We need a six-axis robot arm on its own pedestal, with its gripper, for plants that pack nested drinking cups. People there still lift stacks off trays and lay them into tilted cartons, all shift long. We expect to build 300 a year. It has to carry 150 kg at the flange, gripper included, and reach 2,700 mm from its turning axis to the wrist centre. Trays and cartons stand all round it, so it must cover the full circle and bend its wrist 110° either way. I want at least 90°/s on the three main axes and 150°/s on the wrist, repeating within ±0.5 mm.

The cups are 80 mm across, in stacks up to 800 mm long. A tray presents seven stacks side by side at 92 mm pitch, and an eighth three pitches from the row. Take all eight at once, and don't drop them if the air fails. Nothing that touches cups may rust or shed paint. Some customers will fit their own tools, so use the ISO 9409-1-125-6-M10 flange.

The robot's foot should be 1.5 to 1.8 m above the floor. The pedestal gets a 1.3 m square of floor with eight M20 anchors, at the corners and mid-sides of a 1,100 mm square. Keep the whole thing under 2,500 kg. The controller cabinet is separate and runs on three-phase 400 V; average draw is to be 7.3 kW. The gripper can have 6 bar air, 24 V and a fieldbus. The halls get hosed down, so IP65. We have machining, sheet-metal, welding, paint and assembly in house, and regular suppliers for iron, steel and light-alloy castings, forgings, extrusions, mouldings, gears, hydraulics, electronics and cable work.

# The design

**What a full load at full stretch means**

I take the payload's centre 240 mm ahead of the flange. The gripper's own centre lies about 500 mm ahead, but at about 70 kg it loads A5 less, with 0.5 kNm. With the flange 230 mm from the wrist centre, the payload alone loads A2 with 150 × 9.81 × 2.82 m = 4.1 kNm, A3 with 2.3 kNm and A5 with 0.69 kNm. With the moving parts added, my estimates run from 9.6 to 11.5 kNm on A2 and from 3.1 to 4.0 kNm on A3, until the castings are weighed.

Links of 1,250 and 1,100 mm, A2 set 350 mm out and a 55 mm elbow offset give 350 + 1,250 + 1,101 = 2,701 mm of reach.

**Choices that shape the arm**

| Question | Chosen | Rejected, and why |
|---|---|---|
| Wrist motors | Three behind the elbow, driving concentric shafts | In the wrist: 45 kg at 0.9 m adds 0.4 kNm to A3. Behind the elbow they relieve it by 0.2 kNm |
| Holding up A2 | Gas-charged hydraulic cylinder | No balance: at least 9.6 kNm on a 5.2 kNm drive. Coil spring: 9.8 kJ at 600 MPa shear needs about 70 kg of wire |
| Full circle on A1 | Trailing stop: a slider in a track | Fixed stop: a 50 mm pin at 291 mm radius alone takes 10° out of the circle |
| Lines to the gripper | Rotary feed-through at the flange | Hose clamped to the tool: it winds up over A6's ±350°. The feed-through costs 94 mm of length, or 0.14 kNm on A5 |
| Holding stacks | A tube over each stack | Fingers: only 12 mm lies between neighbours, for two fingers and their stroke |

**Drives, axis by axis**

A1 to A3 each have a 5 kW motor (27 N·m at stall; 45 N·m brake, on A2 55 N·m). A4 to A6 each have a 2.5 kW motor (12 and 14 N·m). The reducers are cycloidal units, and on every axis but A2 they set the rated torque.

| Axis | To hold, kNm | Rated / peak, kNm | Ratio | Speed | Motor, rpm |
|---|---|---|---|---|---|
| A1 | none; swings the mass | 3.1 / 7.8 | 185 | 110°/s | 3,390 |
| A2 | about 3.4 to 4.9 after balancing | 5.2 / 13 | 235 | 110°/s | 4,310 |
| A3 | 3.1 to 4.0 | 3.7 / 9.3 | 219 | 100°/s | 3,650 |
| A4, A5 | about 0.8 | 1.0 / 2.5 | 111 | 170°/s | 3,150 |
| A6 | about 0.1 | 0.6 / 1.5 | 81 | 238°/s | 3,210 |

The motors run to 4,500 rpm. At rest and stretched out, A1's main bearings see about 14 kNm of tilt against 20, and A4's about 1.6 against 2.7. In a hard stop A2's peak and the counterbalance together put at least 13 + 7.9 = 21 kNm on A1's, so their momentary limit must be confirmed with the supplier. The link arm's closed middle, 336 × 256 mm with 15 mm walls, has rounded corners and sees about 18 MPa at 23 kNm, twice the load at rest (23 kNm / 1.3 × 10⁶ mm³), so stiffness and casting set its walls.

**The counterbalance**

A 63 mm bore with a 36 mm rod leaves 21 cm² on the rod side. The eye sits 270 mm from A2. With the link arm level, 146 bar × 21 cm² = 30.6 kN on a 257 mm lever, or 7.9 kNm. A2 has most left to hold with the link arm about 45° forward and the forearm level: the cylinder gives only about 4.5 kNm there, which leaves 3.4 to 4.9. The rod is shortest near upright, so the cylinder also holds the arm when it leans back. A bursting disc opens at 250 bar, below the accumulators' 280.

If the gas is lost, A2's brake has to hold the arm alone, with up to 11.5 kNm. A brake like A1's would hold 45 × 235 = 10.6 kNm, 0.9 too little, and the arm could sink onto someone. So A2's motor has one of 55 N·m: it holds 55 × 235 = 12.9 kNm, and stays just under A2's peak of 13.

**Three shafts in one arm**

The shafts are tubes of 57/45 and 42/30 mm round a 20 mm bar. Over its 1,109 mm the bar would whirl at about 2,000 rpm if only its ends were held, and it runs at 3,210. A steady at mid-length ties it to the stiffer 42 mm tube, and together they whirl only above 4,000 rpm. Belts and bevel pairs carry the A5 and A6 drives through the fork's two cheeks.

**Gripper**

The tubes are 85 × 1.5 mm, which leaves 1 mm round an 80 mm cup and 7 mm between tubes. Each catch reaches in 933 mm down its tube. Air opens it, a spring closes it, and the stack's weight presses it the same way. Ribs, web and crosshead are bolted plates, so a customer with another tray changes flat parts.

**Pieces, materials and processes at 300 a year**

| Family | Material | Process | What it asks of the shape |
|---|---|---|---|
| Pedestal | S235 | Laser and plasma cutting, bending, welding | Top faced and drilled after welding |
| Base frame, column, link arm, swing housing | Ductile iron | Sand casting, milling | Draft, cored rooms, 3 mm on machined faces |
| Arm housing, gear case, input housing, wrist body, cheek covers | A356 | Sand casting, milling | Draft, 2 to 3 mm on machined faces |
| Boxes | A356 | Sand casting, milling | Flat rims for cord seals |
| Shafts, hubs, pins | 42CrMo4 | Turning, hobbing, broaching, grinding | Tool run-outs, shoulders |
| Quill carrier, cartridges, pivot block, rod eye | C45 | Turning, or cutting and boring | Seats bored in few settings |
| Gripper frame, lids, brackets | 6061-T6 | Laser cutting or milling | Threads in plate edges |
| Tubes, rings, catches | 304 | Sawing, turning, laser cutting | No paint |
| Counterbalance hood | HDPE | Rotational moulding | Even 4 mm wall |

Patterns suit 300 a year; die-casting tools for parts this large do not. The A5 and A6 shafts are longer than our lathe takes, so each has a shrunk-on rear end.

Bought: motors, reducers, bevel gears, belts, bearings, seals, accumulators, valves, feed-through and connectors.

**Pedestal**

With the arm stretched out at rest, a 1,010 mm square box with 8 mm walls tilts 14 kNm × 1,597 mm / (210 GPa × 5.4 × 10⁹ mm⁴) = 0.02 mrad, or 0.05 mm at full reach. The plates and the anchors add to that.

**Cables and hoses**

Motor cables and tool supply rise through A1's hollow centre, with their slack in bows on the base's bottom cover. Two conduits follow the link arm. The tool hose slides through a ball holder above the arm and ends on a bracket on the swing housing, so it follows A4 and A5 only.

**Assembly and service**

1. Weld, face and anchor the pedestal.
2. Build the column with its reducer and lower it onto the base frame, on a stand open below. Add the A2 drive and link arm.
3. Build arm and wrist on benches. Shim the bevels and tension the belts before the covers close.
4. Join them, pin on and charge the counterbalance, wire, fill with oil and zero.
5. Hoist the robot onto the pedestal, then fit the gripper and hose.

Each axis has a zero gauge, and case-belt tension is measured through plugged ports. The connector box has its sockets in a side wall, so its lid comes off in place.

**Check against the brief**

- Reach: met, 2,701 mm.
- Payload: with 150 kg, A2 has 4.9 kNm to hold against its rated 5.2 at the upper estimate, too close to call met until the castings are weighed. At the same estimate A3 is 0.3 kNm over its continuous rating whenever forearm and tool point straight out level, though under its peak. The load is still held: that rating is the reducer's, for its life in motion, and at rest the motor, the same as A2's but for the brake, holds 5.2 × 219 / 235 = 4.8 kNm. Whether A3's mean load over a packing cycle stays under 3.7 kNm must still be worked out.
- Speeds: met by the motors' top speed and the gearing, 100°/s at the slowest main axis and 170°/s at the wrist. Lifting a full load at 90°/s takes up to 4.9 kNm × 1.57 rad/s = 7.7 kW at A2 and 4.0 × 1.57 = 6.3 kW at A3, plus the reducers' losses, from 5 kW motors, so their short-time torque at that speed must be confirmed with the supplier. Lifting one at full stretch that fast is to be tested.
- Full circle: met, ±185°. Wrist bend: met, ±110° at any A6 angle. Beyond that the gripper can meet the arm or the hose holder, and the controller must exclude it.
- ±0.5 mm: to be tested. Reducer lash of 0.3 mrad is 0.8 mm at full reach, so points should be approached from one side.
- Eight stacks, 80 mm at 92 mm pitch, 800 mm long: met, with 933 mm of depth. Held without air: the spring keeps each catch shut, but whether one catch on one side holds a whole stack is to be tested with real cups.
- Cup contact: met, bare stainless steel and aluminium.
- Flange: met, six M10 on a 125 mm circle, with an 80 mm pilot and 160 mm outside. Foot height: met, 1,650 mm. Floor: met, 1,180 mm square on the eight anchors. Mass: an estimated 2,150 kg, to be weighed.
- 400 V and the gripper's supplies: met, with 400 V motors, and 6 bar, 24 V and the fieldbus led to the valve terminal. 7.3 kW average and IP65: to be tested.
- 300 a year: the processes suit it.

Weak spots still open:

- The cables and hoses bend tighter than usual: the motor bundles in A1 flex as on 70 mm radius where 98 is usual, the conduits at a folded elbow on 70 and 88 where 167 is, and the tool hose bends on 78 where 116 is. They are wearing parts, but how long they last isn't shown: before release the bows, clamps and holder must give them the usual radii, or their suppliers must confirm a life at the present ones.
- The stops' crush cups are sized for crashes of up to 6.1 kJ and need a crush test. The A5 buffers' stiffness is assumed, and only the software limit protects them at full speed. The stiffness must be measured, and the buffers enlarged until they stop A5 without that limit.

The gravest one: A2's brake holds the arm at rest without gas, but a safe stop in motion is missed. At the upper estimate 12.9 − 11.5 = 1.4 kNm is left to slow the arm. At full speed and full stretch it carries 4.9 kJ, and 4.9 / 1.4 = 3.5 rad is more than A2's whole travel of 146°, so it could run on to its end stop and hit someone. A gauge shows the charge, but before release it must be worked out how strong a brake stops the arm in motion. Above 13 kNm / 235 = 55 N·m it can exceed A2's peak, and the momentary limits of A2's reducer and A1's bearings must be checked against it. The model doesn't have that stronger brake.

design.py (build123d, millimetres) builds the pieces and their assembly, and ends with product, the parts list, where each made piece names the folder of its shop programs. Its other words: bodies: what moves as one, the first standing still; joins: how the copies of a body hold; joints: a tree, each at 0 in the pose drawn; stops: copies that meet at the end of a range; loops: pins that close a linkage; couples: gears, screws, belts and cables; followers: pushed along until they touch; order: each copy with the way it comes from, and how far; show: about six seconds of the product at work; stands: false if it is held, hung or bolted down; mounted: what a wall, door or bench holds; pushed: stays until it is moved on; yearly: how many are made in a year; spec: the ratings, loads, sizes and flows of such a product; drives: what moves each axis; tools: tool points with their payload; harnesses: wires and cables with their ends, holds and runs, cut to length; tolerances: datums, sizes and fits that matter, by piece. Part 1 of 7:

FILE: design.py
"""Six-axis cup palletizing robot, 150 kg and 2,700 mm, on its pedestal, with an eight-tube gripper for stacks of cups."""

import math
from collections import defaultdict
from functools import cache
from typing import NamedTuple

from build123d import *


HERE, CUT, KEEP = Location(), Mode.SUBTRACT, Mode.INTERSECT
PITCH = {3: 0.5, 4: 0.7, 5: 0.8, 6: 1, 8: 1.25, 10: 1.5, 12: 1.75, 16: 2, 20: 2.5, 24: 3}
CLEARANCE = {3: 3.4, 4: 4.5, 5: 5.5, 6: 6.6, 8: 9, 10: 11, 12: 13.5, 16: 17.5, 20: 22, 24: 26}
COUNTERBORE = {4: 8, 5: 10, 6: 11, 8: 15, 10: 18, 12: 20, 16: 26, 24: 58}
CAP_HEAD = {3: (5.5, 2.5), 4: (7, 3), 5: (8.5, 4), 6: (10, 5), 8: (13, 6), 10: (16, 8), 12: (18, 10), 16: (24, 14)}  # diameter, key
BUTTON_HEAD = {4: (7.6, 2.2, 2.5), 5: (9.5, 2.75, 3), 6: (10.5, 3.3, 4), 8: (14, 4.4, 5)}  # diameter, height, key
DRILL_POINT = 0.182  # height of a 140 degree point, in diameters
STOCK, SKIM = 3, 2  # machining allowance on large and on small castings
SLIP = 0.04  # comes off a spigot or shaft that slides into an H7 bore
PRESS, SHRINK = 0.016, 0.09  # added to a shaft under a bearing, and under a hub that is shrunk on
CAST_PRESS = 0.012  # comes off a bearing's seat in a casting; with its journal's press it takes 0.02 of the bearing's play
SQUEEZE, SEAL_GRIP = 0.75, 0.15  # of the counterbalance's seals; oversize of a lip seal's rubber jacket
CORD, GLAND_WIDE, GLAND_DEEP = 2.5, 3.3, 2  # O-rings and their grooves: squeezed 20%, filled 74%
LEAD = 0.8  # lead-in chamfer


def facing(way, x=0, y=0, z=0, turn=0):
    """A place at x, y, z whose own z points along way ("+x" to "-z"), turned about it."""
    normal = [(way[1] == axis) * (1 if way[0] == "+" else -1) for axis in "xyz"]
    return Plane((x, y, z), x_dir=(0, 1, 0) if way[1] == "x" else (1, 0, 0), z_dir=normal).location * Rot(0, 0, turn)


def side(y):
    """A side view's plane: its x and y are the link's x and z, and its z runs from y toward the robot's right."""
    return facing("-y", y=y)


def polar(r, angle):
    return r * math.cos(math.radians(angle)), r * math.sin(math.radians(angle))


def circle_of(count, pcd, start=None):
    return [polar(pcd / 2, (180 / count if start is None else start) + 360 * k / count) for k in range(count)]


def corners_of(width, height):
    return [(i * width / 2, j * height / 2) for i, j in ((-1, -1), (1, -1), (1, 1), (-1, 1))]


def rectangle(x0, x1, y0, y1, r=0):
    return [(x0, y0, r), (x1, y0, r), (x1, y1, r), (x0, y1, r)]


def chamfered(points):
    """A turned profile of (radius, z); a third number is the chamfer at that corner."""
    out = []
    for before, (r, z, *c), after in zip(points[-1:] + points[:-1], points, points[1:] + points[:1]):
        out += [(r + (p[0] - r) * c[0] / math.dist(p[:2], (r, z)), z + (p[1] - z) * c[0] / math.dist(p[:2], (r, z))) for p in (before, after)] if c else [(r, z)]
    return out


class Bolts(NamedTuple):
    """Like screws. Each place lies under a head, with z out of the work; grip is the length clamped."""
    size: int
    length: int
    grip: float
    places: list
    fine: float = None  # the pitch, if it isn't the coarse one

    def on(self, *frames):
        return self._replace(places=[frame * at for frame in frames for at in self.places])

    @property
    def pitch(self):
        return self.fine or PITCH[self.size]

    @property
    def thread(self):
        return math.ceil(self.length - self.grip + 2 * self.pitch)

    @property
    def drilled(self):
        return self.thread + 2 * self.pitch


def bolts(size, length, grip, at, spots=((0, 0),), fine=None):
    return Bolts(size, length, grip, [at * Pos(x, y, 0) for x, y in spots], fine)


def gland(d, z):
    """The groove for an O-ring on a spigot of diameter d: diameter, from, to."""
    return d - 2 * GLAND_DEEP, z - GLAND_WIDE / 2, z + GLAND_WIDE / 2


class Reducer(NamedTuple):
    """A two-stage cycloidal reducer. The case's flange seats on z = 0, and the carrier's face lies at z = face."""
    flange: int
    thick: int
    pilot: int
    back: int
    face: int
    hub: int
    bore: int
    sun: int
    crank: int
    wheel: int
    kg: float
    case: tuple  # screws: count, size, length, circle
    carrier: tuple  # screws: count, size, length, circle, grip

    @property
    def case_bolts(self):
        count, size, length, pcd = self.case
        return bolts(size, length, self.thick, Pos(0, 0, self.thick), circle_of(count, pcd))

    @property
    def carrier_bolts(self):
        count, size, length, pcd, grip = self.carrier
        return bolts(size, length, grip, Pos(0, 0, self.face + grip), circle_of(count, pcd))

    @property
    def face_ring(self):
        """Bore of the O-ring in the carrier's face, inside its screws."""
        return round(self.carrier[3] - 1.8 * self.carrier[1] - CORD)

    def level(self, share):
        return round(share * (self.face + self.back)) - self.back


class Motor(NamedTuple):
    """A servomotor. Its flange seats on z = 0, and the shaft points to +z."""
    square: int
    length: int
    flange: int
    spigot: int
    pcd: int
    screw: int
    shaft: int
    reach: int
    rotor: int
    sockets: int  # -1: they point to the rear, 1: to the flange
    kg: float

    @property
    def bolts(self):
        return bolts(self.screw, self.flange + 18, self.flange, facing("-z", z=-self.flange), circle_of(4, self.pcd))

    def socket(self, k):
        """The mouth of the power (0) or the resolver (1) socket."""
        return facing("+z" if self.sockets > 0 else "-z", self.square / 2 + 20, 48 * k - 24, 65 - self.length + 30 * self.sockets)


# ---------------------------------------------------------------- axes and pose
PEDESTAL_HIGH, A2_OUT, A2_HIGH, LINK_LONG, A3_OFFSET, FOREARM, FLANGE_OUT = 1650, 350, 750, 1250, 55, 1100, 230
A1, A2, A3, A4, A5, A6 = 65, -20, 121, 11, 56, -26
TRAVEL = {"A1": (-185, 185), "A2": (-56, 90), "A3": (-119, 155), "A4": (-350, 350), "A5": (-125, 125), "A6": (-350, 350)}
BASE = Pos(0, 0, PEDESTAL_HIGH) * Rot(0, 0, -90)
COLUMN = BASE * Rot(0, 0, A1)
LINK = COLUMN * Pos(A2_OUT, 0, A2_HIGH) * Rot(0, A2, 0)
ARM = LINK * Pos(0, 0, LINK_LONG) * Rot(0, A3 - 90, 0) * Pos(0, 0, -A3_OFFSET)
WRIST = ARM * Pos(FOREARM, 0, 0) * Rot(A4, 0, 0)
SWING = WRIST * Rot(0, A5, 0)
TOOL = SWING * facing("+x", FLANGE_OUT, turn=A6)  # x along the row of tubes, z along the tubes

# ---------------------------------------------------------------- motors and reducers
MAIN_MOTOR = Motor(square=190, length=240, flange=17, spigot=180, pcd=215, screw=12, shaft=33, reach=50, rotor=104, sockets=-1, kg=27)
WRIST_MOTOR = Motor(square=155, length=220, flange=12, spigot=130, pcd=165, screw=10, shaft=21, reach=50, rotor=76, sockets=1, kg=15)
A1_GEAR = Reducer(440, 40, 380, 35, 100, 320, 130, 176, 130, 16, 80, (16, 16, 70, 412), (18, 16, 60, 280, 34))
A2_GEAR = Reducer(380, 30, 335, 40, 95, 280, 64, 48, 85, 16, 72, (24, 12, 55, 358), (18, 16, 55, 245, 30))
A3_GEAR = Reducer(305, 28, 265, 35, 85, 220, 50, 38, 56, 14, 44, (20, 12, 55, 285), (18, 12, 45, 170, 25))
WRIST_GEAR = Reducer(200, 16, 170, 20, 38, 140, 60, 56, 48, 10, 10.5, (16, 8, 35, 186), (12, 10, 30, 116, 14))
A6_GEAR = Reducer(180, 16, 150, 20, 40, 120, 42, 38, 42, 10, 8.5, (12, 8, 30, 166), (12, 8, 25, 100, 12))
A1_SEAT, A2_SEAT, A3_SEAT, A4_SEAT, A5_SEAT, A6_SEAT = 262, -75, -115, -370, 70, 168
A1_AT, A2_AT, A3_AT = facing("-z", z=A1_SEAT), facing("-y", A2_OUT, A2_SEAT, A2_HIGH), facing("-y", 0, A3_SEAT, A3_OFFSET)
A4_AT, A5_AT, A6_AT = facing("-x", A4_SEAT), facing("+y", y=A5_SEAT), facing("+x", A6_SEAT)
A2_HUB, A3_HUB = side(A2_SEAT), facing("-y", 0, A3_SEAT, LINK_LONG)  # the same places, on the link arm
A1_MOTOR_AT = Rot(0, 0, 148) * facing("-z", 187, 0, 395)
A2_MOTOR_AT = facing("-y", A2_OUT, 15, A2_HIGH, turn=180)
A3_MOTOR_AT = facing("-y", 0, 125, A3_OFFSET, turn=90)
REGISTER = 5  # depth of the recess that centres a carrier or a motor

# ---------------------------------------------------------------- pedestal
PEDESTAL_TOP, PEDESTAL_WIDE, PEDESTAL_PLATE, PEDESTAL_WALL, PEDESTAL_BEND, PEDESTAL_HOLE = 1040, 1010, 25, 8, 12, 500
TOP_PLATE, TOP_ISLAND = 28, 540  # faced flat after welding, but for a square round the hole, where it is clamped
FLOOR_PLATE, ANCHOR_HOLE, ANCHORS = 1180, 24, [(x, y) for x in (-550, 0, 550) for y in (-550, 0, 550) if x or y]

# ---------------------------------------------------------------- base
FOOT_FLAT, FOOT_LEDGE, BASE_REAR, DUCT_HALF, CONSOLE_HALF, CONSOLE_HIGH = 435, 108, -450, 226, 258, 218
BASE_HUB = A1_SEAT - A1_GEAR.face + REGISTER
BASE_PROFILE = [(0, -STOCK), (490, -STOCK), (487, 44, 10), (447, 60, 30), (428, FOOT_LEDGE, 6), (398, FOOT_LEDGE, 5), (385, 128, 10), (200, 146, 20), (178, BASE_HUB + STOCK), (0, BASE_HUB + STOCK)]
BASE_ROOM = [(0, -40), (430, -40), (426, 24, 10), (404, 52, 30), (394, 84, 15), (366, 108, 20), (190, 125, 20), (55, 125), (55, 200), (0, 200)]
ROOM_FLAT, DUCT_ROOM = FOOT_FLAT - 25, (BASE_REAR + 24, -246, 20 - DUCT_HALF, DUCT_HALF - 20)
FRONT_BOSS, FRONT_RIDGE = [(-72, -STOCK), (72, -STOCK), (42, 92, 40), (-42, 92, 40)], 14  # on the foot's front; the ridge marks the zero of A1
FOOT_HOLES, FOOT_HOLE = circle_of(4, 924), 8  # one between each pair of foot bolts; two of them vent the pins' holes
FOOT_SPOTS = [polar(460, corner + off) for corner in (45, 135, 225, 315) for off in (-8, 8)]
FOOT_BOLTS = bolts(24, 75, 49, Pos(0, 0, 49), FOOT_SPOTS)
FOOT_WASHER = 4
FOOT_POCKET = [(0, STOCK - FOOT_WASHER), (30, STOCK - FOOT_WASHER), (32, 70), (0, 70)]  # cast, with room for the socket spanner
FOOT_PINS, FOOT_PIN = FOOT_HOLES[::2], 16
FOOT_PIN_DEEP, FOOT_SLOT, FOOT_SLOT_AT = 20, rectangle(-11, 11, -8.02, 8.02, 8.02), Pos(FOOT_PINS[1]) * Rot(0, 0, 45) * facing("-z")  # the second pin only clocks the base
SLEEVE_OD, SLEEVE_SPIGOT, SLEEVE_SEAT, SLEEVE_SEAL = 120, 116, 340, (120, 140, 12)
CENTRE_BEARINGS, A1_DRAIN = (305, 321), bolts(10, 8, 0, facing("+x", A1_GEAR.pilot / 2 - 1, 0, A1_GEAR.level(0.78)), fine=1)
# The stops of A1 to A3 lie just beyond each travel. Their pads bear the drives' peak torque (27, 53 and 45 kN); in a crash the steel cup behind a pad folds up, and is renewed.
# Stretched out with 150 kg at full speed, and with the rotors: A1 6.1 kJ, or 140 kN over 44 mm; A2 4.9 kJ, 140 kN over 35; A3 1.4 kJ, 65 kN over 22. Each axis has room for those 9 degrees.
CRUSH_OD, CRUSH_END, CRUSH_SEAT, CRUSH_PRESS, LONG_CRUSH, SHORT_CRUSH = 35, 8, 6, 0.06, (78, 4), (46, 2.5)  # the cups' length and wall
BUFFER, CRUSH_UP, PIN_UP, STOP_MARGIN = (32, 8), 24, 28, 0.6  # the pad; heights of a cup's axis and of a pin's over the rim or floor; degrees beyond the travel
STOP_DOWEL, STOP_DOWEL_IN = (16, 35), 16  # dowels take each segment's shear, and are reamed with it
# The trailing stop, which lets A1 pass a full turn, is a slider in a greased track. Wherever it was left, the column's pin meets a flat face of its dog
A1_STOP_OUT, A1_STOP_HIGH, TRACK_AT = 291, 32, Pos(-282, 0, CONSOLE_HIGH - STOCK)
SLIDER, SLIDER_DOG, SLIDER_TRAVEL, SLIDER_PLAY = (50, 100, 47.5), (34, 44, 95), 75, 0.5  # width, length, height
SLIDER_SEATS = [facing(out, 0, hand * SLIDER[1] / 2, CRUSH_UP) for out, hand in (("-y", -1), ("+y", 1))]
TRACK_WIDE, TRACK_DEEP, TRACK_CORNER, TRACK_WALL = SLIDER[0] + 2 * SLIDER_PLAY, SLIDER[2] + SLIDER_PLAY, 9, 25
TRACK_LONG = SLIDER[1] + 2 * (SLIDER_TRAVEL + LONG_CRUSH[0] - CRUSH_SEAT + BUFFER[1])
TRACK_TOP, TRACK_COVER, TRACK_SLOT = TRACK_AT * Pos(0, 0, TRACK_DEEP), 12, (SLIDER_DOG[0] + 2, 300, 4)
TRACK_SIDE, TRACK_END = TRACK_WIDE / 2 + TRACK_WALL, TRACK_LONG / 2 + 35
TRACK_OUTLINE = [(x, hand * y, 10) for hand in (1, -1) for x, y in [(TRACK_SIDE, TRACK_END), (40 - TRACK_SIDE, TRACK_END), (-TRACK_SIDE, TRACK_END - 60)][::hand]]
TRACK_BOLTS = bolts(12, 35, TRACK_COVER, Pos(0, 0, TRACK_COVER), [at for y in (44, 132, 330) for at in corners_of(TRACK_WIDE + TRACK_WALL, y)])  # a crash pulls four of them with 41 kN each
BOTTOM_UP, BOTTOM_SHEET, BOTTOM_GAP, BOTTOM_LUG = 10, 3, 4, rectangle(-14, 60, -14, 14, 8)  # the bottom cover, on which the cables' slack for A1 lies
BOTTOM_BOLTS = Bolts(6, 12, BOTTOM_SHEET, [Rot(0, 0, a) * facing("-z", 388, 0, BOTTOM_UP - BOTTOM_SHEET) for a in range(0, 360, 45)])
BOX_WIDE, BOX_HIGH, BOX_DEEP, BOX_FLOOR, BOX_DRAFT, LID_THICK, BOX_WINDOW = 244, 168, 175, 8, 1.2, 5, (150, 110)
BOX_AT = [facing("-x", BASE_REAR, y, 120) for y in (-126, 126)]  # connector box, resolver box
BOX_SEAL = (6.7, 11, 1)  # under each screw in a box's floor
BOX_GRIP = BOX_FLOOR + BOX_SEAL[2]
BOX_BOLTS = bolts(6, 20, BOX_GRIP, Pos(0, 0, BOX_GRIP), corners_of(176, 80))
LID_LAP, LID_CORD, LID_GLAND = 2, 3, (4, 2.1)  # a sponge cord runs inside each lid's screws, squeezed 30%
ENTRIES, ENTRY_LONG, ENTRY_HEAD = {63: (-14, 70), 32: (52, 36)}, 17, 14  # the cable glands' threads in a box's floor: place, size across flats
LID_BOLTS = bolts(5, 16, LID_THICK, Pos(0, 0, LID_THICK), corners_of(BOX_WIDE - 24, BOX_HIGH - 24))
WEDGE_DEEP, WEDGE_RISE, WEDGE_FLOOR = 115, 18, (BOX_WIDE - 5, 126)  # the resolver box's top slopes up to its rim
BOX_RIMS = [Pos(0, 0, BOX_DEEP), Pos(0, -WEDGE_RISE, WEDGE_DEEP)]
LIDS_AT = [at * rim for at, rim in zip(BOX_AT, BOX_RIMS)]
SURROUND_FOOT, SURROUND_TOP, SURROUND_HIGH, SURROUND_SHEET, SURROUND_ARC = 416, 378, 208, 1.5, 179.6
SURROUND_LEAN = math.degrees(math.atan2(SURROUND_FOOT - SURROUND_TOP, SURROUND_HIGH))
SURROUND_SCREW_UP, SURROUND_SCREW_ANGLES, SURROUND_NOTCH = 22, (15, 75, 120), (41, 116)  # notch: half angle, height
SURROUND_BOLTS = Bolts(6, 12, SURROUND_SHEET, [Rot(0, 0, hand * a) * Pos(SURROUND_FOOT, 0, FOOT_LEDGE + 1) * Rot(0, 90 - SURROUND_LEAN, 0) * Pos(-SURROUND_SCREW_UP, 0, 0)
                                               for hand in (1, -1) for a in SURROUND_SCREW_ANGLES])

# ---------------------------------------------------------------- rotating column
PLATE_RIM, PLATE_TOP, CHEEK_FACE = 328, 366, -70
PLATE_PROFILE = [(0, A1_SEAT - STOCK), (226, A1_SEAT - STOCK), (232, 330, 10), (330, 320, 20), (384, 320), (385, PLATE_RIM), (383, 337, 4), (335, 342, 30), (298, 362, 30), (0, 362)]
CHEEK_ROWS = [(CHEEK_FACE, 350, 750, 235, 70, 370), (10, 350, 750, 235, 62, 372), (95, 343, 745, 231, 58, 355), (175, 292, 716, 202, 56, 298), (260, 200, 665, 135, 56, 190)]  # y; head x, z, radius; foot from, to
RECESS, A2_MOTOR_FACE = 410, 306  # the A2 motor lies in it
SIDE_WALL = [(100, 332), (100, 770), (-90, 690, 200), (-250, 660, 40), (-265, 332)]
BALANCER_PIVOT, BALANCER_Y, LUG_GAP, LUG_THICK = (-480, 665), -190, 264, 24
PIVOT_SEAT, PIVOT_FLANGE, PIN_HEAD = 60, 90, 8  # the pivot pin in the lugs, and its head
PIVOT_PIN_AT = side(BALANCER_Y) * Pos(*BALANCER_PIVOT, LUG_GAP / 2 + LUG_THICK)
FAR_LUG = PIVOT_PIN_AT * facing("-z", z=-LUG_GAP - 2 * LUG_THICK)
PIVOT_PIN_BOLTS = bolts(6, 20, PIN_HEAD, Pos(0, 0, PIN_HEAD), circle_of(3, 76, 90))
LUG_HEAD = [(-175, 322), (-585, 446, 40), (-535, 742, 50), (-440, 742, 40), (-310, 510, 80)]
LUG_TOES = {-1: [(-70, 356), (-70, 322)], 1: [(130, 350, 10), (130, 322)]}  # the outer lug runs on as a keel along the plate's rim
LUG_FLOOR = [(-165, 324), (-566, 448), (-566, 466), (-165, 342)]
HOSE_WINDOW = rectangle(-34, 50, 366, 506, 20)
CLAMP_WIDE, CLAMP_HIGH, CLAMP_LONG, CLAMP_HOLES, HOSE = 90, 64, 30, 72, 48
CLAMP_SPOTS = [(-CLAMP_HOLES / 2, 0), (CLAMP_HOLES / 2, 0)]
COLUMN_CLAMPS = [Pos(6, 175, PLATE_TOP), *[Rot(0, 0, a) * Pos(r, 0, 342) for r, a in ((440, 60), (470, -19))]]  # hoses run along each place's y
COLUMN_CLAMP_BOLTS = bolts(8, 140, 2 * CLAMP_HIGH, Pos(0, 0, 2 * CLAMP_HIGH), CLAMP_SPOTS).on(*COLUMN_CLAMPS)
STOP_PIN, STOP_HIGH, STOP_BOSS, STOP_SOCKET = 50, 62, 84, (46, 42)  # pressed in; a crash bends it with 540 MPa
LINK_DRUM, ARM_DRUM, A2_STOP_ANGLE = 430, 356, 225.5  # the rims on which the stop segments lie
A1_STOP, A2_STOP = facing("-z", A1_STOP_OUT, 0, 318), A2_AT * Pos(*polar(LINK_DRUM / 2 + PIN_UP, A2_STOP_ANGLE), 0)
PLUG, OIL_WAY, GAUGE = bolts(16, 12, 0, HERE, fine=1.5), bolts(16, 28, 0, HERE, fine=1.5), bolts(8, 16, 0, HERE)  # oil plugs, their holes, zero gauges
COLUMN_PLUGS = [Pos(-40, -150, PLATE_TOP), *[A2_MOTOR_AT * facing("-z", 0, up) for up in (-135, 135)]]
# Each zero gauge reaches through its link; a probe pushes its feeler into a notch in the next link. They meet at A3 = 90, and at 0 on the other axes
GAUGE_REACH, LONG_REACH, NOTCH, GAUGE_EAR = 19, 40, (8, 2, 4), rectangle(-40, 15, -15, 15, 14)  # from a gauge's seat to the notched face; notch: mouth, pilot hole, depth
A1_GAUGE, A2_GAUGE = Pos(*polar(355, 172), 336), A2_AT * Rot(0, 0, 62.5) * facing("-z", 250, 0, -GAUGE.length)
COLUMN_GAUGES = [A1_GAUGE, A2_GAUGE]
POST_OD, POST_HIGH, POST_SHANK = 24, 102, (16, 17)
ZERO_POST_AT = A1_GAUGE * Pos(0, 0, -GAUGE_REACH - POST_HIGH)
HOIST, HOIST_BOSS = bolts(20, 31, 0, HERE), 56  # three swivel hoist rings lift the robot, with the link arm laid back
HOIST_SEATS = [side(BALANCER_Y - LUG_GAP / 2 - LUG_THICK) * Pos(-425, 470, 0), facing("+y", -200, 270, 600), Pos(A2_OUT, -38, A2_HIGH + 237)]
FORK_HOLES, FORK_BOSSES, FORK_BOSS = bolts(12, 24, 0, HOIST_SEATS[0], corners_of(90, 56)), [facing("+y", x, 270, 600) for x in (-70, 60)], 44  # for the fork pockets, an option
FORK_BOSS_HOLE = bolts(12, 18, 0, HERE)
TIE_MOUNT, TIE_MOUNT_BOLT = (24, 40, 10), bolts(5, 12, 4, Pos(0, -12, 4))  # cables run along its y
EARTH, EARTH_COLLAR, EARTH_LUG, LOCK_WASHER = bolts(8, 20, 0, HERE), 6, 1, (8.4, 15, 0.8)
BASE_EARTH = Pos(BASE_REAR + 15, -225, CONSOLE_HIGH - STOCK)  # takes the plant's earth
BASE_TIES, COLUMN_TIE, ARM_TIE = [facing("-z", -180, y, 104, turn=90) for y in (-150, 150)], facing("-y", -10, 240, 600), facing("+y", -148, 112, 178, turn=90)

# ---------------------------------------------------------------- link arm
LINK_ROWS = [(-10, -211, 211, -425, -140, 4), (240, -190, 190, -437, -162, 4), (490, -168, 168, -442, -186, 4), (740, -146, 146, -441, -206, 4),
             (990, -122, 122, -435, -214, 4), (1240, -100, 100, -422, -208, 4)]
LINK_WALL, LINK_SKIRT, LINK_MOUTH, ELBOW_MOUTH, ELBOW_HEAD = 15, -82, -290, -385, 248
LOWER_OPENING, LOWER_SLANT = [(LINK_MOUTH, -300), (LINK_MOUTH, 118, 12), (-385, 140, 50), (-470, 228), (-470, -300)], 36  # (y, z); it falls toward the front
UPPER_OPENING = [(-320, 1450), (ELBOW_MOUTH, 1250, 120), (ELBOW_MOUTH, 1085, 50), (-470, 1000), (-470, 1450)]
HUB_COVER, HUB_COVER_AT, HUB_BOSS = (330, 2), side(-220), 76  # it lies on a boss between the A2 carrier's screws, and hides them
HUB_COVER_BOLTS = bolts(6, 12, HUB_COVER[1], Pos(0, 0, HUB_COVER[1]), circle_of(3, 50, 60))
EYE_RADIUS, EAR_GAP, EAR_THICK = 270, 46, 24
EYE_PIN, EYE_SEAT, EYE_FLANGE = polar(EYE_RADIUS, 186), 40, 70
EYE_PIN_AT = side(BALANCER_Y) * Pos(*EYE_PIN, EAR_GAP / 2 + EAR_THICK)
EYE_PIN_BOLTS = bolts(6, 20, PIN_HEAD, Pos(0, 0, PIN_HEAD), circle_of(3, 56, 0))
LINK_CLAMPS, LINK_PAD = [facing("+y", x, y, z) for x, y, z in ((-50, -408, 440), (0, -412, 800))], 17  # twin clamps hold both conduits inside the link arm
TWIN_WIDE, TWIN_HOLES, TWIN_APART = 150, 132, 60
LINK_CLAMP_BOLTS = bolts(8, 75, LINK_PAD, facing("-z", z=-LINK_PAD), circle_of(2, TWIN_HOLES, 0)).on(*LINK_CLAMPS)
A3_STOP = facing("+y", 0, A3_SEAT - A3_GEAR.face + REGISTER, LINK_LONG - ARM_DRUM / 2 - PIN_UP)
LINK_BOSSES, LINK_HOIST = [facing("-x", -195, -392, z) for z in (380, 535)], bolts(12, 18, 0, HERE)  # hoist rings lift the link arm by them
LINK_EARTH = side(-200) * Pos(*polar(190, 108), 0)
LINK_TAPS, LINK_TAP = [facing("-y", 10, y, z) for y, z in ((-442, 550), (-441.5, 700))], bolts(8, 16, 0, HERE)  # for the user's cable clamps
CORE_HOLE, CORE_HOLE_AT = 40, facing("+y", 0, -208, 920)  # a print of the core; its sand is shaken out there
DRUM_RIB, DRUM_RIB_AT = [polar(210, -24), polar(226, -43) + (3,), polar(210, -49)], side(-216)
LINK_LUG, LINK_NOTCH, LINK_GAUGE = rectangle(-40, 14, -17, 17, 5), Pos(-A2_OUT, 0, -A2_HIGH) * A2_GAUGE * Pos(0, 0, -GAUGE_REACH), A3_HUB * Pos(0, 165, 92) * Rot(0, 0, 90)
SEGMENT_THICK, SEGMENT_HEAD, SEGMENT_WIDE, SEGMENT_LEAN, SEGMENT_SHOULDER = 22, 48, 56, 10, 10  # the last two in degrees


class Segment(NamedTuple):
    """A stop segment: radius of the rim that it lies on, and its crush cup; then angles: of its arc, its heads, its M16 and M12 screws and its pairs of dowels."""
    rim: float
    cup: tuple
    angle: int
    heads: tuple
    head_screws: tuple
    screws: tuple
    dowels: tuple

    def place(self, angle, out, z=SEGMENT_WIDE / 2):
        return Rot(0, 0, angle) * facing("+x", self.rim + out, 0, z)

    @property
    def head_bolts(self):
        """A crash pulls each with up to 70 kN."""
        return Bolts(16, 35, 16, [self.place(angle, 16) for angle in self.head_screws])

    @property
    def bolts(self):
        return Bolts(12, 25, 10, [self.place(angle, 10) for angle in self.screws])

    def holes(self, *frames):
        """They are tapped right through the skirt."""
        return [screws.on(*frames)._replace(length=screws.grip + 21) for screws in (self.head_bolts, self.bolts) if screws.places]

    @property
    def pins(self):
        return [self.place(angle, 0, share * SEGMENT_WIDE) for angle in self.dowels for share in (0.25, 0.75)]

    @property
    def seats(self):
        """Each head leans, so that its cup lies along the stop pin's way."""
        return [Rot(0, 0, angle + hand * SEGMENT_LEAN) * facing(out, self.rim + CRUSH_UP, -hand * polar(self.rim, SEGMENT_LEAN)[1], SEGMENT_WIDE / 2)
                for angle, hand, out in zip(self.heads, (-1, 1), ("-y", "+y"))]

    @property
    def reach(self):
        """The angle between a head and the stop pin, at the end of the travel."""
        along = self.cup[0] - CRUSH_SEAT + BUFFER[1] + STOP_PIN / 2 - polar(self.rim, SEGMENT_LEAN)[1]
        return SEGMENT_LEAN + math.degrees(math.asin(along / (self.rim + PIN_UP))) + STOP_MARGIN


A2_SEGMENT, A3_SEGMENT = Segment(LINK_DRUM / 2, LONG_CRUSH, 73, (0,), (7, 15), (44, 67), (23, 31)), Segment(ARM_DRUM / 2, SHORT_CRUSH, 41, (0, 41), (9, 32), (), (20.5,))
A2_SEGMENTS = [side(LINK_SKIRT - 2) * Rot(0, 0, A2_STOP_ANGLE + TRAVEL["A2"][1] + A2_SEGMENT.reach),
               side(LINK_SKIRT - 2 - SEGMENT_WIDE) * Rot(0, 0, A2_STOP_ANGLE + TRAVEL["A2"][0] - A2_SEGMENT.reach) * facing("-z")]
A3_SEGMENT_AT = facing("-y", 0, -130, A3_OFFSET, turn=(sum(TRAVEL["A3"]) - A3_SEGMENT.angle) / 2)

# ---------------------------------------------------------------- arm
ARM_REAR, ARM_FRONT, ARM_WALL, ARM_SKIRT, WRIST_SPIGOT, WRIST_FLANGE = -210, 385, 14, -188, 190, 254
ARM_ROWS = [(-202, -104, 104, -262, 250, 4.5), (-87, -110, 110, -228, 228, 4), (28, -114, 114, -182, 200, 3.5), (143, -117, 117, -142, 166, 3), (258, -119, 119, -122, 134, 2.4), (373, -118, 118, -118, 118, 2)]
MOTOR_PITCH, CASE_LONG, MOTOR_PLATE = 165, 100, 20
CASE_OUTLINE = rectangle(-112, 112, -268, 256, 60)
CASE_AT = facing("-x", ARM_REAR, turn=180)  # z runs to the rear, y up
CASE_BOLTS = bolts(10, 140, CASE_LONG + MOTOR_PLATE, Pos(0, 0, CASE_LONG + MOTOR_PLATE), [(hand * x, y) for hand in (-1, 1) for x, y in ((88, -212), (94, -82), (94, 82), (88, 212))])
CASE_PINS = [(-96, -115), (96, 115)]
CASE_SEAL = (164, 494, 55)  # an O-ring runs round each belt's room
PIN_SLOT, PIN_SLOT_AT = rectangle(-6, 6, -4, 4, 4), Pos(CASE_PINS[1]) * Rot(0, 0, 50)  # the second dowel only clocks the case
WRIST_MOTORS_AT = [facing("+x", ARM_REAR - CASE_LONG - MOTOR_PLATE, 0, z) for z in (-MOTOR_PITCH, MOTOR_PITCH, 0)]  # A4, A5, A6
WRIST_BOLTS = bolts(10, 40, 20, facing("+x", ARM_FRONT + 20), circle_of(16, 234))
CLAMP_PAD, CLAMP_DIP = Pos(225, -45, 162) * Rot(0, 0, 32), 35  # the conduits leave the arm downward, and pass before the link arm's head
ARM_CLAMPS = [CLAMP_PAD * Rot(CLAMP_DIP, 0, 0) * Pos(x, 0, 0) for x in (0, CLAMP_WIDE + 2)]
ARM_CLAMP_BOLTS = bolts(8, 80, CLAMP_HIGH, Pos(0, 0, CLAMP_HIGH), CLAMP_SPOTS).on(*ARM_CLAMPS)
LOAD_PAD = Pos(-40, 30, 234)
LOAD_PAD_BOLTS = bolts(8, 30, 15, LOAD_PAD * Pos(0, 0, 15), corners_of(60, 40))
JUNCTION_AT = facing("+y", 235, 125, 0)
INTERFACE_THICK, INTERFACE_OUTLINE = 10, [(-80, -40, 8), (80, -40, 8), (80, 40, 8), (-60, 80, 30), (-150, 246, 8), (-200, 246, 8), (-200, 110, 8), (-80, 30, 30)]
LOW_CLAMP = Pos(-175, 188, INTERFACE_THICK) * Rot(0, 0, 90)
JUNCTION_BOLTS, JUNCTION_HIGH, JUNCTION_FOOT = bolts(8, 30, INTERFACE_THICK + 6, Pos(0, 0, INTERFACE_THICK + 6), corners_of(130, 50)), 120, 6
JUNCTION_PORTS = {f"{kind} {end}": facing(out, x, hand * (JUNCTION_HIGH / 2 + 12), 48) for end, out, hand in (("in", "-y", -1), ("out", "+y", 1)) for kind, x in (("cable", -14), ("air", 14))}
JUNCTION_ELBOW = JUNCTION_PORTS["air out"] * Pos(0, 0, 40)  # it aims the air line's loop forward
JUNCTION_PORTS["air out"] = JUNCTION_ELBOW * Rot(0, 105, 0) * Pos(0, 0, 24)
ARM_PLUG_ANGLES = (50, 80)
ARM_PLUGS = [A3_AT * Rot(0, 0, a) * facing("+x", 162, 0, -48) for a in ARM_PLUG_ANGLES]
ARM_NOTCH = Pos(0, 0, A3_OFFSET - LINK_LONG) * LINK_GAUGE * Pos(0, 0, -GAUGE_REACH)
ARM_BOSSES, ARM_BOSS, ARM_BOSS_HOLE = [facing("+y", x, 112, -125) for x in (-110, -20)], 24, bolts(8, 10, 0, HERE)  # for the user's cable clamps

# ---------------------------------------------------------------- wrist
WRIST_OD, FORK_HALF, CARTRIDGE_SEAT, CHEEK_OUT, COVER_HIGH, BELT_SPAN = 222, 108, 122, 146, 31, 230
INPUT_FLOOR = FOREARM + A4_SEAT - WRIST_GEAR.face - ARM_FRONT  # from the arm's face to the A4 carrier
INPUT_LONG = FOREARM + A4_SEAT - 2 - ARM_FRONT
INPUT_WEB, INPUT_SPACER = 19, 4  # a spacer on its outer ring keeps the A4 input bearing off the carrier
A4_CARRIER_BOLTS = WRIST_GEAR._replace(carrier=(*WRIST_GEAR.carrier[:2], 35, WRIST_GEAR.carrier[3], INPUT_WEB)).carrier_bolts
BODY_ROWS = [(A4_SEAT - STOCK, -111, 111, -111, 111, 2), (-325, -116, 116, -110, 110, 2.2), (-277, -130, 130, -104, 104, 2.8), (-229, -136, 136, -96, 96, 3.2),
             (-181, -136, 136, -88, 88, 3.4), (-120, -134, 134, -76, 76, 3.4)]
CROTCH = [(150, 150), (-250, 150), (-196, 80), (-126, 0, 30), (-196, -80), (-250, -150), (150, -150)]  # the room in which A5 swings
# The A5 buffers stand in a channel of the crotch, and meet the swing housing's pad and nose. The channel keeps those and the bracket's collar clear while the buffers give
CHANNEL_WIDE, CHANNEL_BACK, CHANNEL_WALL = 100, 12, 24  # the last two along the wrist's axis
BUMPER, BUMPER_STUD, BUMPER_APART, BUMPER_OUT = (25, 15), bolts(6, 10, 0, HERE), 34, 75
CROTCH_LEAN = math.degrees(math.atan2(CROTCH[3][0] - CROTCH[2][0], CROTCH[2][1]))
A5_BUFFERS = BUMPER_STUD.on(*[Pos(CROTCH[3][0] - CHANNEL_BACK, y, 0) * Rot(0, -hand * CROTCH_LEAN, 0) * facing("+x", z=hand * BUMPER_OUT)
                              for hand in (1, -1) for y in (-BUMPER_APART / 2, BUMPER_APART / 2)])
CHEEKS = {1: (80, 108), -1: (73, 84)}  # left and right: radius at the rear and round A5
COVER_DOME, COVER_ROOM = [(0, -SKIM), (3, 9), (13, 19), (31, 27), (54, COVER_HIGH)], [(21, -SKIM), (23, 8), (28, 16), (39, 22), (56, COVER_HIGH - 6)]  # in from the rim, height
CHEEK_RIM, COVER_SCREW_IN, COVER_SEAL_IN, COVER_GLAND, COVER_CORD = 20, 9, 15.5, (3, 1.5), 2  # the O-ring runs inside the screws
CARTRIDGE_OD, CARTRIDGE_LONG, CARTRIDGE_FLANGE = 60, 62, 6
CARTRIDGE_BOLTS = bolts(5, 16, CARTRIDGE_FLANGE, Pos(0, 0, CARTRIDGE_FLANGE), circle_of(4, 76))
CARTRIDGE_HOLES = CARTRIDGE_BOLTS._replace(length=20)  # tapped right through the fork
CARTRIDGES_AT = [facing(way, x, hand * CARTRIDGE_SEAT) for way, hand in (("+y", 1), ("-y", -1)) for x in (-BELT_SPAN, 0)]
A6_CARTRIDGE_AT = facing("+x", CARTRIDGE_SEAT)
QUILL_CARRIER_AT, QUILL_CARRIER_OD = facing("-x", -322), 104
QUILL_CARRIER_BOLTS = bolts(5, 20, 8, Pos(0, 0, 8), circle_of(6, 124))
COVERS_AT = {1: facing("+y", y=CHEEK_OUT), -1: facing("-y", y=-CHEEK_OUT)}
SWING_HALF, NOSE_END = 106, 186
SWING_PROFILE = [(0, -SWING_HALF - STOCK), (80, -SWING_HALF - STOCK), (88, -70, 100), (111, 20, 120), (111, SWING_HALF + STOCK), (0, SWING_HALF + STOCK)]
NOSE_PROFILE = [(0, 20), (80, 20), (86, 122, 30), (102, 150, 10), (102, NOSE_END + STOCK), (0, NOSE_END + STOCK)]
TRUNNION_BEARING, TRUNNION_SEAL = (60, 85, 13), (60, 80, 8)
TRUNNION_SEAL_AT = side(TRUNNION_BEARING[2] - SWING_HALF)
A6_OIL_WAY, A6_OIL_WAYS, A4_OIL_WAY, A4_OIL_WAYS = (10, 66), circle_of(2, 110), 6, circle_of(2, 92)  # they join each reducer's room to the one with the plugs
BODY_PLUGS = [facing(way, -262, 0, hand * 96) for way, hand in (("+z", 1), ("-z", -1))]  # each seat is sunk at least 3 into the cast skin
BODY_PAD, A4_GAUGE, A5_GAUGE, A6_GAUGE = Pos(-338, 0, 114), facing("+z", -399, 0, 130, turn=180), facing("+y", 0, 142, -122, turn=90), facing("-y", 214, -120)
HOLDER_OUTLINE, HOLDER_BOLTS = rectangle(-76, 11, -12.5, 12.5), bolts(6, 30, GAUGE.length, HERE, [(-54, 0), (-68, 0)])  # it is set on the calibration rig, and locked
SWING_PADS = [facing("+z", 156, 0, 104), A6_GAUGE * Pos(-61, 0, -GAUGE.length)]
SWING_NOTCH, FLANGE_NOTCH = A5_GAUGE * Pos(0, 0, -LONG_REACH), facing("+x", FLANGE_OUT).inverse() * A6_GAUGE * Pos(0, 0, -LONG_REACH)
INPUT_NOTCH = facing("+x", ARM_FRONT - FOREARM).inverse() * A4_GAUGE * Pos(0, 0, -GAUGE_REACH)
BODY_POCKET, BODY_POCKETS = 12, [Rot(15 + 30 * k, 0, 0) * Pos(-354, 0, 106) for k in range(12)]  # the A4 flange's screw pockets; its screws enter from the other side
SWING_PLUGS = [facing(way, -4, -25, hand * 94) for way, hand in (("+z", 1), ("-z", -1))]


def cover_bolts(hand):
    rear, front = (r - COVER_SCREW_IN for r in CHEEKS[hand])
    spots = [polar(front, a) for a in (-90, -30, 30, 90)] + [(x - BELT_SPAN, y) for x, y in (polar(rear, a) for a in (100, 180, 260))]
    return bolts(5, 16, 6, Pos(0, 0, 6), spots)


# ---------------------------------------------------------------- bearings, seals and pins: bore, outside, width
BEARINGS = {"6704": (20, 27, 4), "6004": (20, 42, 12), "6906": (30, 47, 9), "6908": (40, 62, 12), "6810": (50, 65, 7), "6911": (55, 80, 13), "6912": TRUNNION_BEARING, "6814": (70, 90, 10), "6816": (80, 100, 10),
            "6824": (120, 150, 16), "22210": (50, 90, 28), "5008": (40, 68, 38)}
ROLLER_BEARINGS = {"22210": "sealed spherical roller bearing BS2-2210-2RS, greased for life", "5008": "sealed double-row cylindrical roller bearing SL04 5008-PP, with grease holes"}
PINION_SEAL, A3_SEAL, ROD_SEAL = (50, 72, 8), (40, 62, 7), (36, 46, 7)
CARTRIDGE_SEAL, SHANK_SEAL, HUB_SEAL, NOSE_SEAL, A4_SEAL = (25, 36, 7), (30, 42, 7), (55, 72, 8), (50, 80, 8), (58, 72, 8)
BONDED_SEAL, SHIM = (10.7, 16, 1.5), (20.1, 28, 0.5)
ROD_BUSH, ROD_WIPER, VESSEL_SEAL = (36, 40, 15), (36, 44, 4), (20.7, 28, 1.5)
CIRCLIPS = {40: (37.5, 1.75), 50: (47, 2), 70: (67, 2.5), 80: (76.5, 2.5), 120: (117, 2.5)}  # groove, thickness
DOWEL, DOWEL_DEEP, SPOT_FACE = 8, 14, 26

# ---------------------------------------------------------------- wrist drive train
# The splines are flank-centred, with 0.03 of play, and are put together with MoS2 paste; the lapped bevels have 0.08.
# At the flange that is 0.05 mrad on A4, 0.08 on A5 and 0.2 on A6, under the reducers' own 0.3.
SPLINE_MODULE, SPLINE_PLAY, SPLINE_RELIEF, SPLINE_LEAD, BEVEL_PLAY = 1.5, 0.03, 14, 3, 0.08
QUILLS = {"A4": (57, 45, ARM_REAR - 36.5, ARM_FRONT + 297.5), "A5": (42, 30, ARM_REAR - 92.5, FOREARM - 305.5), "A6": (21, 0, ARM_REAR - 69.5, FOREARM - 270.5)}  # outside, bore, from, to
QUILL_LONG = {axis: end - start for axis, (*_, start, end) in QUILLS.items()}
QUILL_SPLINE, QUILL_PIN = 40, (4, 10)  # length of each spline; the A6 cross pin and its distance from the end
A6_SHAFT_BODY = BEARINGS["6704"][0]
QUILL_TIPS = {axis: (od, od) for axis, (od, *_) in QUILLS.items()} | {"A6": (QUILLS["A6"][0], 19.5)}  # the rear and the front spline; the steady's bearing passes over the small one
# The A5 and A6 shafts are longer than the lathe takes, so the rear end of each is a piece of its own. It is shrunk onto a turned spigot, up to a shoulder, which gives the length and keeps it true.
QUILL_STUB, QUILL_LAP, QUILL_JOINTS = 155, 40, {"A5": (36, SHRINK), "A6": (14, 0.035)}  # diameter, interference: they hold 420 and 200 N m, against peaks of 28 and 22
FRONT_FROM, FRONT_TO, WEB_FROM, WEB_TO, A4_PULLEY_BORE = 1, 25, 28, 58, 70  # in the gear case: the A4 pulleys and the bearings
BEVELS = {"A5": (3, 30, 14), "A6": (2, 26, 10)}  # mitre pairs: module, teeth, face width
BEVEL_BACK = CARTRIDGE_SEAT - CARTRIDGE_LONG  # mounting distance
BELT_PITCH, BELT_WIDE, BELT_TOOTH, CHEEK_PULLEY, CASE_PULLEY = 5, 20, 1.8, 52, 54  # AT5: 32 N m at 3,200 rpm, against 28 N m at an axis' peak torque
CHEEK_BELT_AT, CASE_BELT_AT, FRONT_BELT_AT = 23.5, 82, (FRONT_FROM + FRONT_TO) / 2
ROLLER_OD, ROLLER_WIDE, ROLLER_THROW, ROLLER_FOOT, ROLLER_BOLT = 40, 22, 5, 22, bolts(8, 40, 26, Pos(0, 0, 26))  # half a turn takes up 1 mm of belt; drawn backed off


def pitch_radius(teeth):
    return teeth * BELT_PITCH / (2 * math.pi)


def roller_offset(teeth):
    return round(pitch_radius(teeth) - BELT_TOOTH - ROLLER_OD / 2 + ROLLER_THROW, 1)


CHEEK_ROLLER = Pos(-160, roller_offset(CHEEK_PULLEY), CARTRIDGE_SEAT - CHEEK_OUT)
CASE_ROLLERS = [Rot(0, 0, 90) * facing("-z", -86, -roller_offset(CASE_PULLEY), FRONT_BELT_AT + CHEEK_BELT_AT), Rot(0, 0, -90) * Pos(-86, roller_offset(CASE_PULLEY), CASE_BELT_AT - CHEEK_BELT_AT)]
CASE_PORTS = [facing("-x", -109, y, z) for y, z in ((-56, 17), (56, CASE_BELT_AT))]  # a belt's tension is measured through its port
ROLLER_SEAT, CASE_ROLLER_HOLES, PORT_WAY = 32, ROLLER_BOLT.on(*CASE_ROLLERS)._replace(length=58), OIL_WAY._replace(length=38)  # tapped right through the web and the wall
SHAFT_ENDS, KEY, KEYS_AT = (-84, 29), (6, 18, 3.5), (-73, 18)  # cross shaft; key: width, length, depth in the shaft
SHAFT_BOLTS = Bolts(8, 16, 4, [facing("-z", z=SHAFT_ENDS[0] - 4), Pos(0, 0, SHAFT_ENDS[1] + 4)])
HUB_SPLINES = {"bevel hub": (-14, 5), "pulley hub": (57, 90), "coupling": (50, 110), "lay shaft": (68, 108), "motor shaft": (68, 108), "A4 hub": (FRONT_FROM, 34)}

HUB_CLIPS = {"lay shaft": (40, WEB_TO), "A4 hub": (80, WEB_TO), "motor shaft": (40, WEB_FROM, -1)}  # journal, place and way of each circlip
COUPLING_PIN = ARM_REAR - QUILLS["A6"][2] - QUILL_PIN[1]
CASE_BEARINGS, HUB_SUPPORT = [(-MOTOR_PITCH, "6908"), (0, "6816"), (MOTOR_PITCH, "6908")], (60, 7.3)  # in the motor plate, behind the A5 hub's second bearing: bore, depth of the seat
GEAR_BOLT, GEAR_PILOT = bolts(10, 25, 6 + BONDED_SEAL[2], Pos(0, 0, MAIN_MOTOR.reach + 6 + BONDED_SEAL[2])), (35, 8, 18)  # a ground pilot centres each input gear: diameter, from, to
RATIOS = {"A1": 185, "A2": 235, "A3": 219, "A4": 111, "A5": 111, "A6": 81}  # of the reducers
A1_WHEEL, A1_PINION = 330, 42

# ---------------------------------------------------------------- turned profiles: (radius, z, chamfer)
SLEEVE_PROFILE = chamfered([(53, -198, 2), (SLEEVE_OD / 2 - SLIP / 2, -198, 1.5), (SLEEVE_OD / 2 - SLIP / 2, -3), (62, -3), (62, 0), ((SLEEVE_SPIGOT + SHRINK) / 2, 0),
                            ((SLEEVE_SPIGOT + SHRINK) / 2, 24, 1), (53, 24, 2)])
STOP_SHANK = (STOP_SOCKET[0] + 0.05) / 2
POST_PROFILE = chamfered([(0, -POST_SHANK[1]), ((POST_SHANK[0] + SLIP) / 2, -POST_SHANK[1], 0.8), ((POST_SHANK[0] + SLIP) / 2, 0), (POST_OD / 2, 0), (POST_OD / 2, POST_HIGH, 1), (0, POST_HIGH)])
CARTRIDGE_BORE, CARRIER_BORE = ((BEARINGS[number][1] - PRESS) / 2 for number in ("6004", "6911"))
CARTRIDGE_PROFILE = chamfered([(CARTRIDGE_BORE, -CARTRIDGE_LONG, 0.5), (CARTRIDGE_OD / 2 - SLIP / 2, -CARTRIDGE_LONG, 1), (CARTRIDGE_OD / 2 - SLIP / 2, 0), (44, 0, 0.5), (44, CARTRIDGE_FLANGE, 0.5),
                               (CARTRIDGE_BORE, CARTRIDGE_FLANGE, 0.5), (CARTRIDGE_BORE, -6), (18, -6), (18, -50), (CARTRIDGE_BORE, -50)])
CARTRIDGE_RING_AT, JOURNAL = -7, 20.008 / 2  # the O-ring lies in the fork's wall
SHAFT_PROFILE = chamfered([(0, SHAFT_ENDS[0]), (JOURNAL, SHAFT_ENDS[0], 0.8), (JOURNAL, -50), (12.5, -50, 0.8), (12.5, -6), (JOURNAL, -6), (JOURNAL, SHAFT_ENDS[1], 0.8), (0, SHAFT_ENDS[1])])
QUILL_CARRIER_PROFILE = chamfered([(CARRIER_BORE, -32, 0.5), (QUILL_CARRIER_OD / 2 - SLIP / 2, -32, 1), (QUILL_CARRIER_OD / 2 - SLIP / 2, 0), (70, 0, 0.5), (70, 8, 0.5), (52, 8), (52, 14, 0.5),
                                   (CARRIER_BORE, 14, 0.5), (CARRIER_BORE, -11), (HUB_SEAL[1] / 2, -11, 0.5), (HUB_SEAL[1] / 2, -19), (CARRIER_BORE, -19)])
HUB_SEAT, BEVEL_SEAT, BEVEL_FLATS, BEVEL_FLAT_SPAN = (55 + SHRINK) / 2, 55.024 / 2, 52, (-46, -32)  # two flats drive the A5 pinion
BEVEL_HUB_PROFILE = chamfered([(23.5 - PRESS / 2, -46, 0.5), (BEVEL_SEAT, -46, 0.8), (BEVEL_SEAT, 2), (31, 2), (31, 5, 0.5), (18.3, 5, 4), (18.3, -14), (21.5, -14), (21.5, -17), (16, -17), (16, -21),
                               (21, -21), (21, -28, 0.5), (23.5 - PRESS / 2, -28)])
STEADY_SEAT = (BEARINGS["6704"][1] - PRESS) / 2
STEADY_PROFILE, STEADY_RING_AT = chamfered([(STEADY_SEAT, 0, 0.3), (14.8, 0, 0.3), (14.8, 14, 1.5), (11, 14), (11, 5), (12.6, 5), (12.6, 4), (STEADY_SEAT, 4)]), 9.5
PULLEY_HUB_PROFILE = chamfered([(18.3, 57, 0.5), (25 + PRESS / 2, 57, 0.5), (25 + PRESS / 2, 64), (27, 64), (27, 66), (31, 66, 0.5), (31, 70), (HUB_SEAT, 70), (HUB_SEAT, CASE_LONG, 0.8),
                                (25 + PRESS / 2, CASE_LONG), (25 + PRESS / 2, CASE_LONG + 7, 0.5), (15.5, CASE_LONG + 7, 0.5), (15.5, 93), (21.5, 93), (21.5, 90), (18.3, 90)])
COUPLING_PROFILE = chamfered([(7.8, 50, 0.5), (14, 50, 0.8), (14, 110, 0.8), (7.8, 110, 0.5)])
HUB_PROFILES = {
    "lay shaft": chamfered([(11.5, FRONT_FROM), (HUB_SEAT, FRONT_FROM, 0.8), (HUB_SEAT, FRONT_TO), (29, FRONT_TO), (29, 27), (23, 27), (23, WEB_FROM), (20 + PRESS / 2, WEB_FROM),
                            (20 + PRESS / 2, 108, 1), (7.8, 108, 0.5), (7.8, 68), (11.5, 68)]),
    "motor shaft": chamfered([(11.5, 22), (20 + PRESS / 2, 22, 1), (20 + PRESS / 2, WEB_TO), (23, WEB_TO), (23, 66), (37, 66, 0.5), (37, 70), ((A4_PULLEY_BORE + SHRINK) / 2, 70),
                              ((A4_PULLEY_BORE + SHRINK) / 2, 95, 0.8), (20, 95), (20, 108, 1), (7.8, 108, 0.5), (7.8, 68), (11.5, 68)]),
    "A4 hub": chamfered([(25.8, FRONT_FROM, 0.5), ((A4_PULLEY_BORE + SHRINK) / 2, FRONT_FROM, 0.8), ((A4_PULLEY_BORE + SHRINK) / 2, FRONT_TO), (42.5, FRONT_TO), (42.5, WEB_FROM),
                         (40 + PRESS / 2, WEB_FROM), (40 + PRESS / 2, 68, 0.8), (32.5 - PRESS / 2, 68, 0.5), (32.5 - PRESS / 2, 57), (30.5, 57), (30.5, 41), (23, 41), (23, 37), (29, 37), (29, 34), (25.8, 34)])}
INPUT_SEAT, INPUT_BACK = INPUT_FLOOR - INPUT_SPACER - BEARINGS["6814"][2], INPUT_FLOOR - INPUT_WEB
INPUT_SPACER_PROFILE = chamfered([(42, 0.1), (44.9, 0.1), (44.9, INPUT_SPACER, 0.3), (42, INPUT_SPACER)])
INPUT_CASTING = [(38, INPUT_BACK - STOCK), (78, INPUT_BACK - STOCK), (84, INPUT_BACK + 2), (94, INPUT_BACK + 2, 4), (90, 40, 20), (82, 20, 20), (82, -11), (98, -11), (98, -STOCK), (130, -STOCK), (130, 23),
                 (108, 23), (107, 40, 20), (109, 280, 40), (WRIST_OD / 2 + STOCK, 292), (WRIST_OD / 2 + STOCK, INPUT_LONG + STOCK), (99, INPUT_LONG + STOCK), (99, INPUT_FLOOR + 8), (38, INPUT_FLOOR + 8)]
INPUT_REAR_CUT = [(70, -8), (WRIST_SPIGOT / 2 - 1, -8), (WRIST_SPIGOT / 2 - SLIP / 2, -7), (WRIST_SPIGOT / 2 - SLIP / 2, 0), (WRIST_FLANGE / 2 - 1, 0), (WRIST_FLANGE / 2, 1), (WRIST_FLANGE / 2, 26)]
INPUT_NECK, INPUT_TURNED = (216, WRIST_BOLTS.grip, 26), 270  # the groove behind the flange; where the turned front begins
INPUT_FRONT_CUT = [(102, INPUT_LONG), (102, INPUT_FLOOR + REGISTER), (WRIST_GEAR.hub / 2 + LEAD, INPUT_FLOOR + REGISTER), (WRIST_GEAR.hub / 2, INPUT_FLOOR + REGISTER - LEAD), (WRIST_GEAR.hub / 2, INPUT_FLOOR),
                   (45.5, INPUT_FLOOR), (45 - CAST_PRESS / 2, INPUT_FLOOR - 0.5), (45 - CAST_PRESS / 2, INPUT_SEAT), (42, INPUT_SEAT), (42, INPUT_BACK - 6)]
FLANGE_OD, FLANGE_PILOT = 160, (80, 8)  # ISO 9409-1-125-6-M10: 160 h8, 80 H7
FLANGE_PROFILE = chamfered([(0, -22), (A6_GEAR.hub / 2, -22), (A6_GEAR.hub / 2, -26, 0.5), (FLANGE_OD / 2, -26, 1), (FLANGE_OD / 2, 0, 1), (FLANGE_PILOT[0] / 2, 0, 0.8),
                            (FLANGE_PILOT[0] / 2, -FLANGE_PILOT[1]), (0, -FLANGE_PILOT[1])])
FLANGE_BOLTS, FLANGE_PIN = bolts(10, 30, 16, Pos(0, 0, 16), circle_of(6, 125)), (62.5, 0)

# ---------------------------------------------------------------- counterbalance: z runs from the pivot to the eye, y up
# Oil on the rod side, 21 cm2, is filled to 75 bar with the link arm upright. With the link arm level the stroke is 312 mm, and it gives
# 7.9 kN m at rest (146 bar), and 10.2 kN m after a fast move (190 bar, 40 kN); a crash into the stop draws it 40 further (228 bar).
# A bursting disc opens into the hood at 250 bar, below the vessels' 280. The oil presses on the head with 65 kN at 190 bar and 85 kN at 250;
# the four tie rods, class 10.9, are tightened to 35 kN each (415 MPa), so that the joint stays shut.
EYE_AT = (Pos(A2_OUT, 0, A2_HIGH) * Rot(0, A2, 0) * side(BALANCER_Y) * Pos(*EYE_PIN, 0)).position
PIVOT_AT = Vector(BALANCER_PIVOT[0], BALANCER_Y, BALANCER_PIVOT[1])
BALANCER = COLUMN * Plane(PIVOT_AT, x_dir=(0, 1, 0), z_dir=EYE_AT - PIVOT_AT).location
BALANCER_LONG = (EYE_AT - PIVOT_AT).length
PIVOT_BLOCK, PIVOT_REAR, PIVOT_FRONT, HEAD_FROM, HEAD_THICK, BARREL_OD, BARREL_BORE = 130, 60, 76, 420, 60, 75, 63
BARREL_FROM, PIVOT_THROAT = 50, 80  # in the block: the barrel's seat, and the bore between the bearings
EYE_NECK, EYE_WIDE, EYE_OD, ROD_LONG, ROD_THREAD, PISTON_LONG = 80, 40, 100, 398, 34, 34
VESSEL_ANGLES = (45, 135)
TIE_SPOTS, VESSEL_SPOTS = circle_of(4, 100, 0), [polar(96, a) for a in VESSEL_ANGLES]
TIE_BOLTS = bolts(12, 18, 0, Pos(0, 0, PIVOT_FRONT), TIE_SPOTS)
TIE_LONG, HOOD_HOLE, EYE_THREAD = 440, 66, bolts(24, ROD_THREAD, 0, facing("-y", y=-EYE_NECK))
HEAD_OUTLINE = [(-45, -66, 10), (45, -66, 10), (119, 10, 10), (119, 77), (77, 119), (-77, 119), (-119, 77), (-119, 10, 10)]
HEAD_STEPS = [(BARREL_OD, 14), (BARREL_BORE + 1, 28), (ROD_BUSH[1], 43)]  # diameter, depth; the bush lies in the oil, against a shoulder
ROD_LAND, ROD_GLAND = 36.2, (ROD_SEAL[1], 45, 53)  # the rod seal's groove is closed on both sides
VESSEL, VESSEL_STUD = (95, 260), bolts(20, 14, 0, HERE, fine=1.5)
GALLERY_DEEP, GALLERY_SEAT = 105, (20, 3)  # spot faces in the flame-cut edge: diameter, depth
GALLERIES = [Rot(0, 0, a) * facing("+x", 196 * math.sqrt(0.5) - GALLERY_SEAT[1], 0, 22) for a in VESSEL_ANGLES]
GALLERY_PLUG, FILL_PORTS, FILL_DEEP = bolts(10, 8, 0, HERE, fine=1), [Pos(*polar(68, a), HEAD_THICK) for a in VESSEL_ANGLES], 37
HOOD_WALL, HOOD_HALF, HOOD_EDGE, HOOD_FRONT, HOOD_MOUTH = 4, 123, 52, 478, (-135, 134)
HOOD_SIDE = [(HOOD_MOUTH[1], 440, 200), (162, 250, 600), (74, -125, 60), (-74, -125, 60), (HOOD_MOUTH[0], 10, 200)]  # (y, z)
HOOD_BOLTS = Bolts(6, 16, HOOD_WALL, [facing(way, hand * HOOD_HALF, y, HEAD_FROM + 40) for way, hand in (("+x", 1), ("-x", -1)) for y in (25, 62)])
# The pivot pin's shoulder, the two bearings and the spacer locate the block from the faced outer lug; the rod guides the eye. Neither touches a cast face.
# At 40 kN: the pivot pin bends with 152 MPa and the eye pin with 111; the bearings' static ratings are 2 x 108 and 125 kN.
PIVOT_SHOULDER, SPACER_LONG = (LUG_GAP - PIVOT_BLOCK) / 2 + LUG_THICK, 94
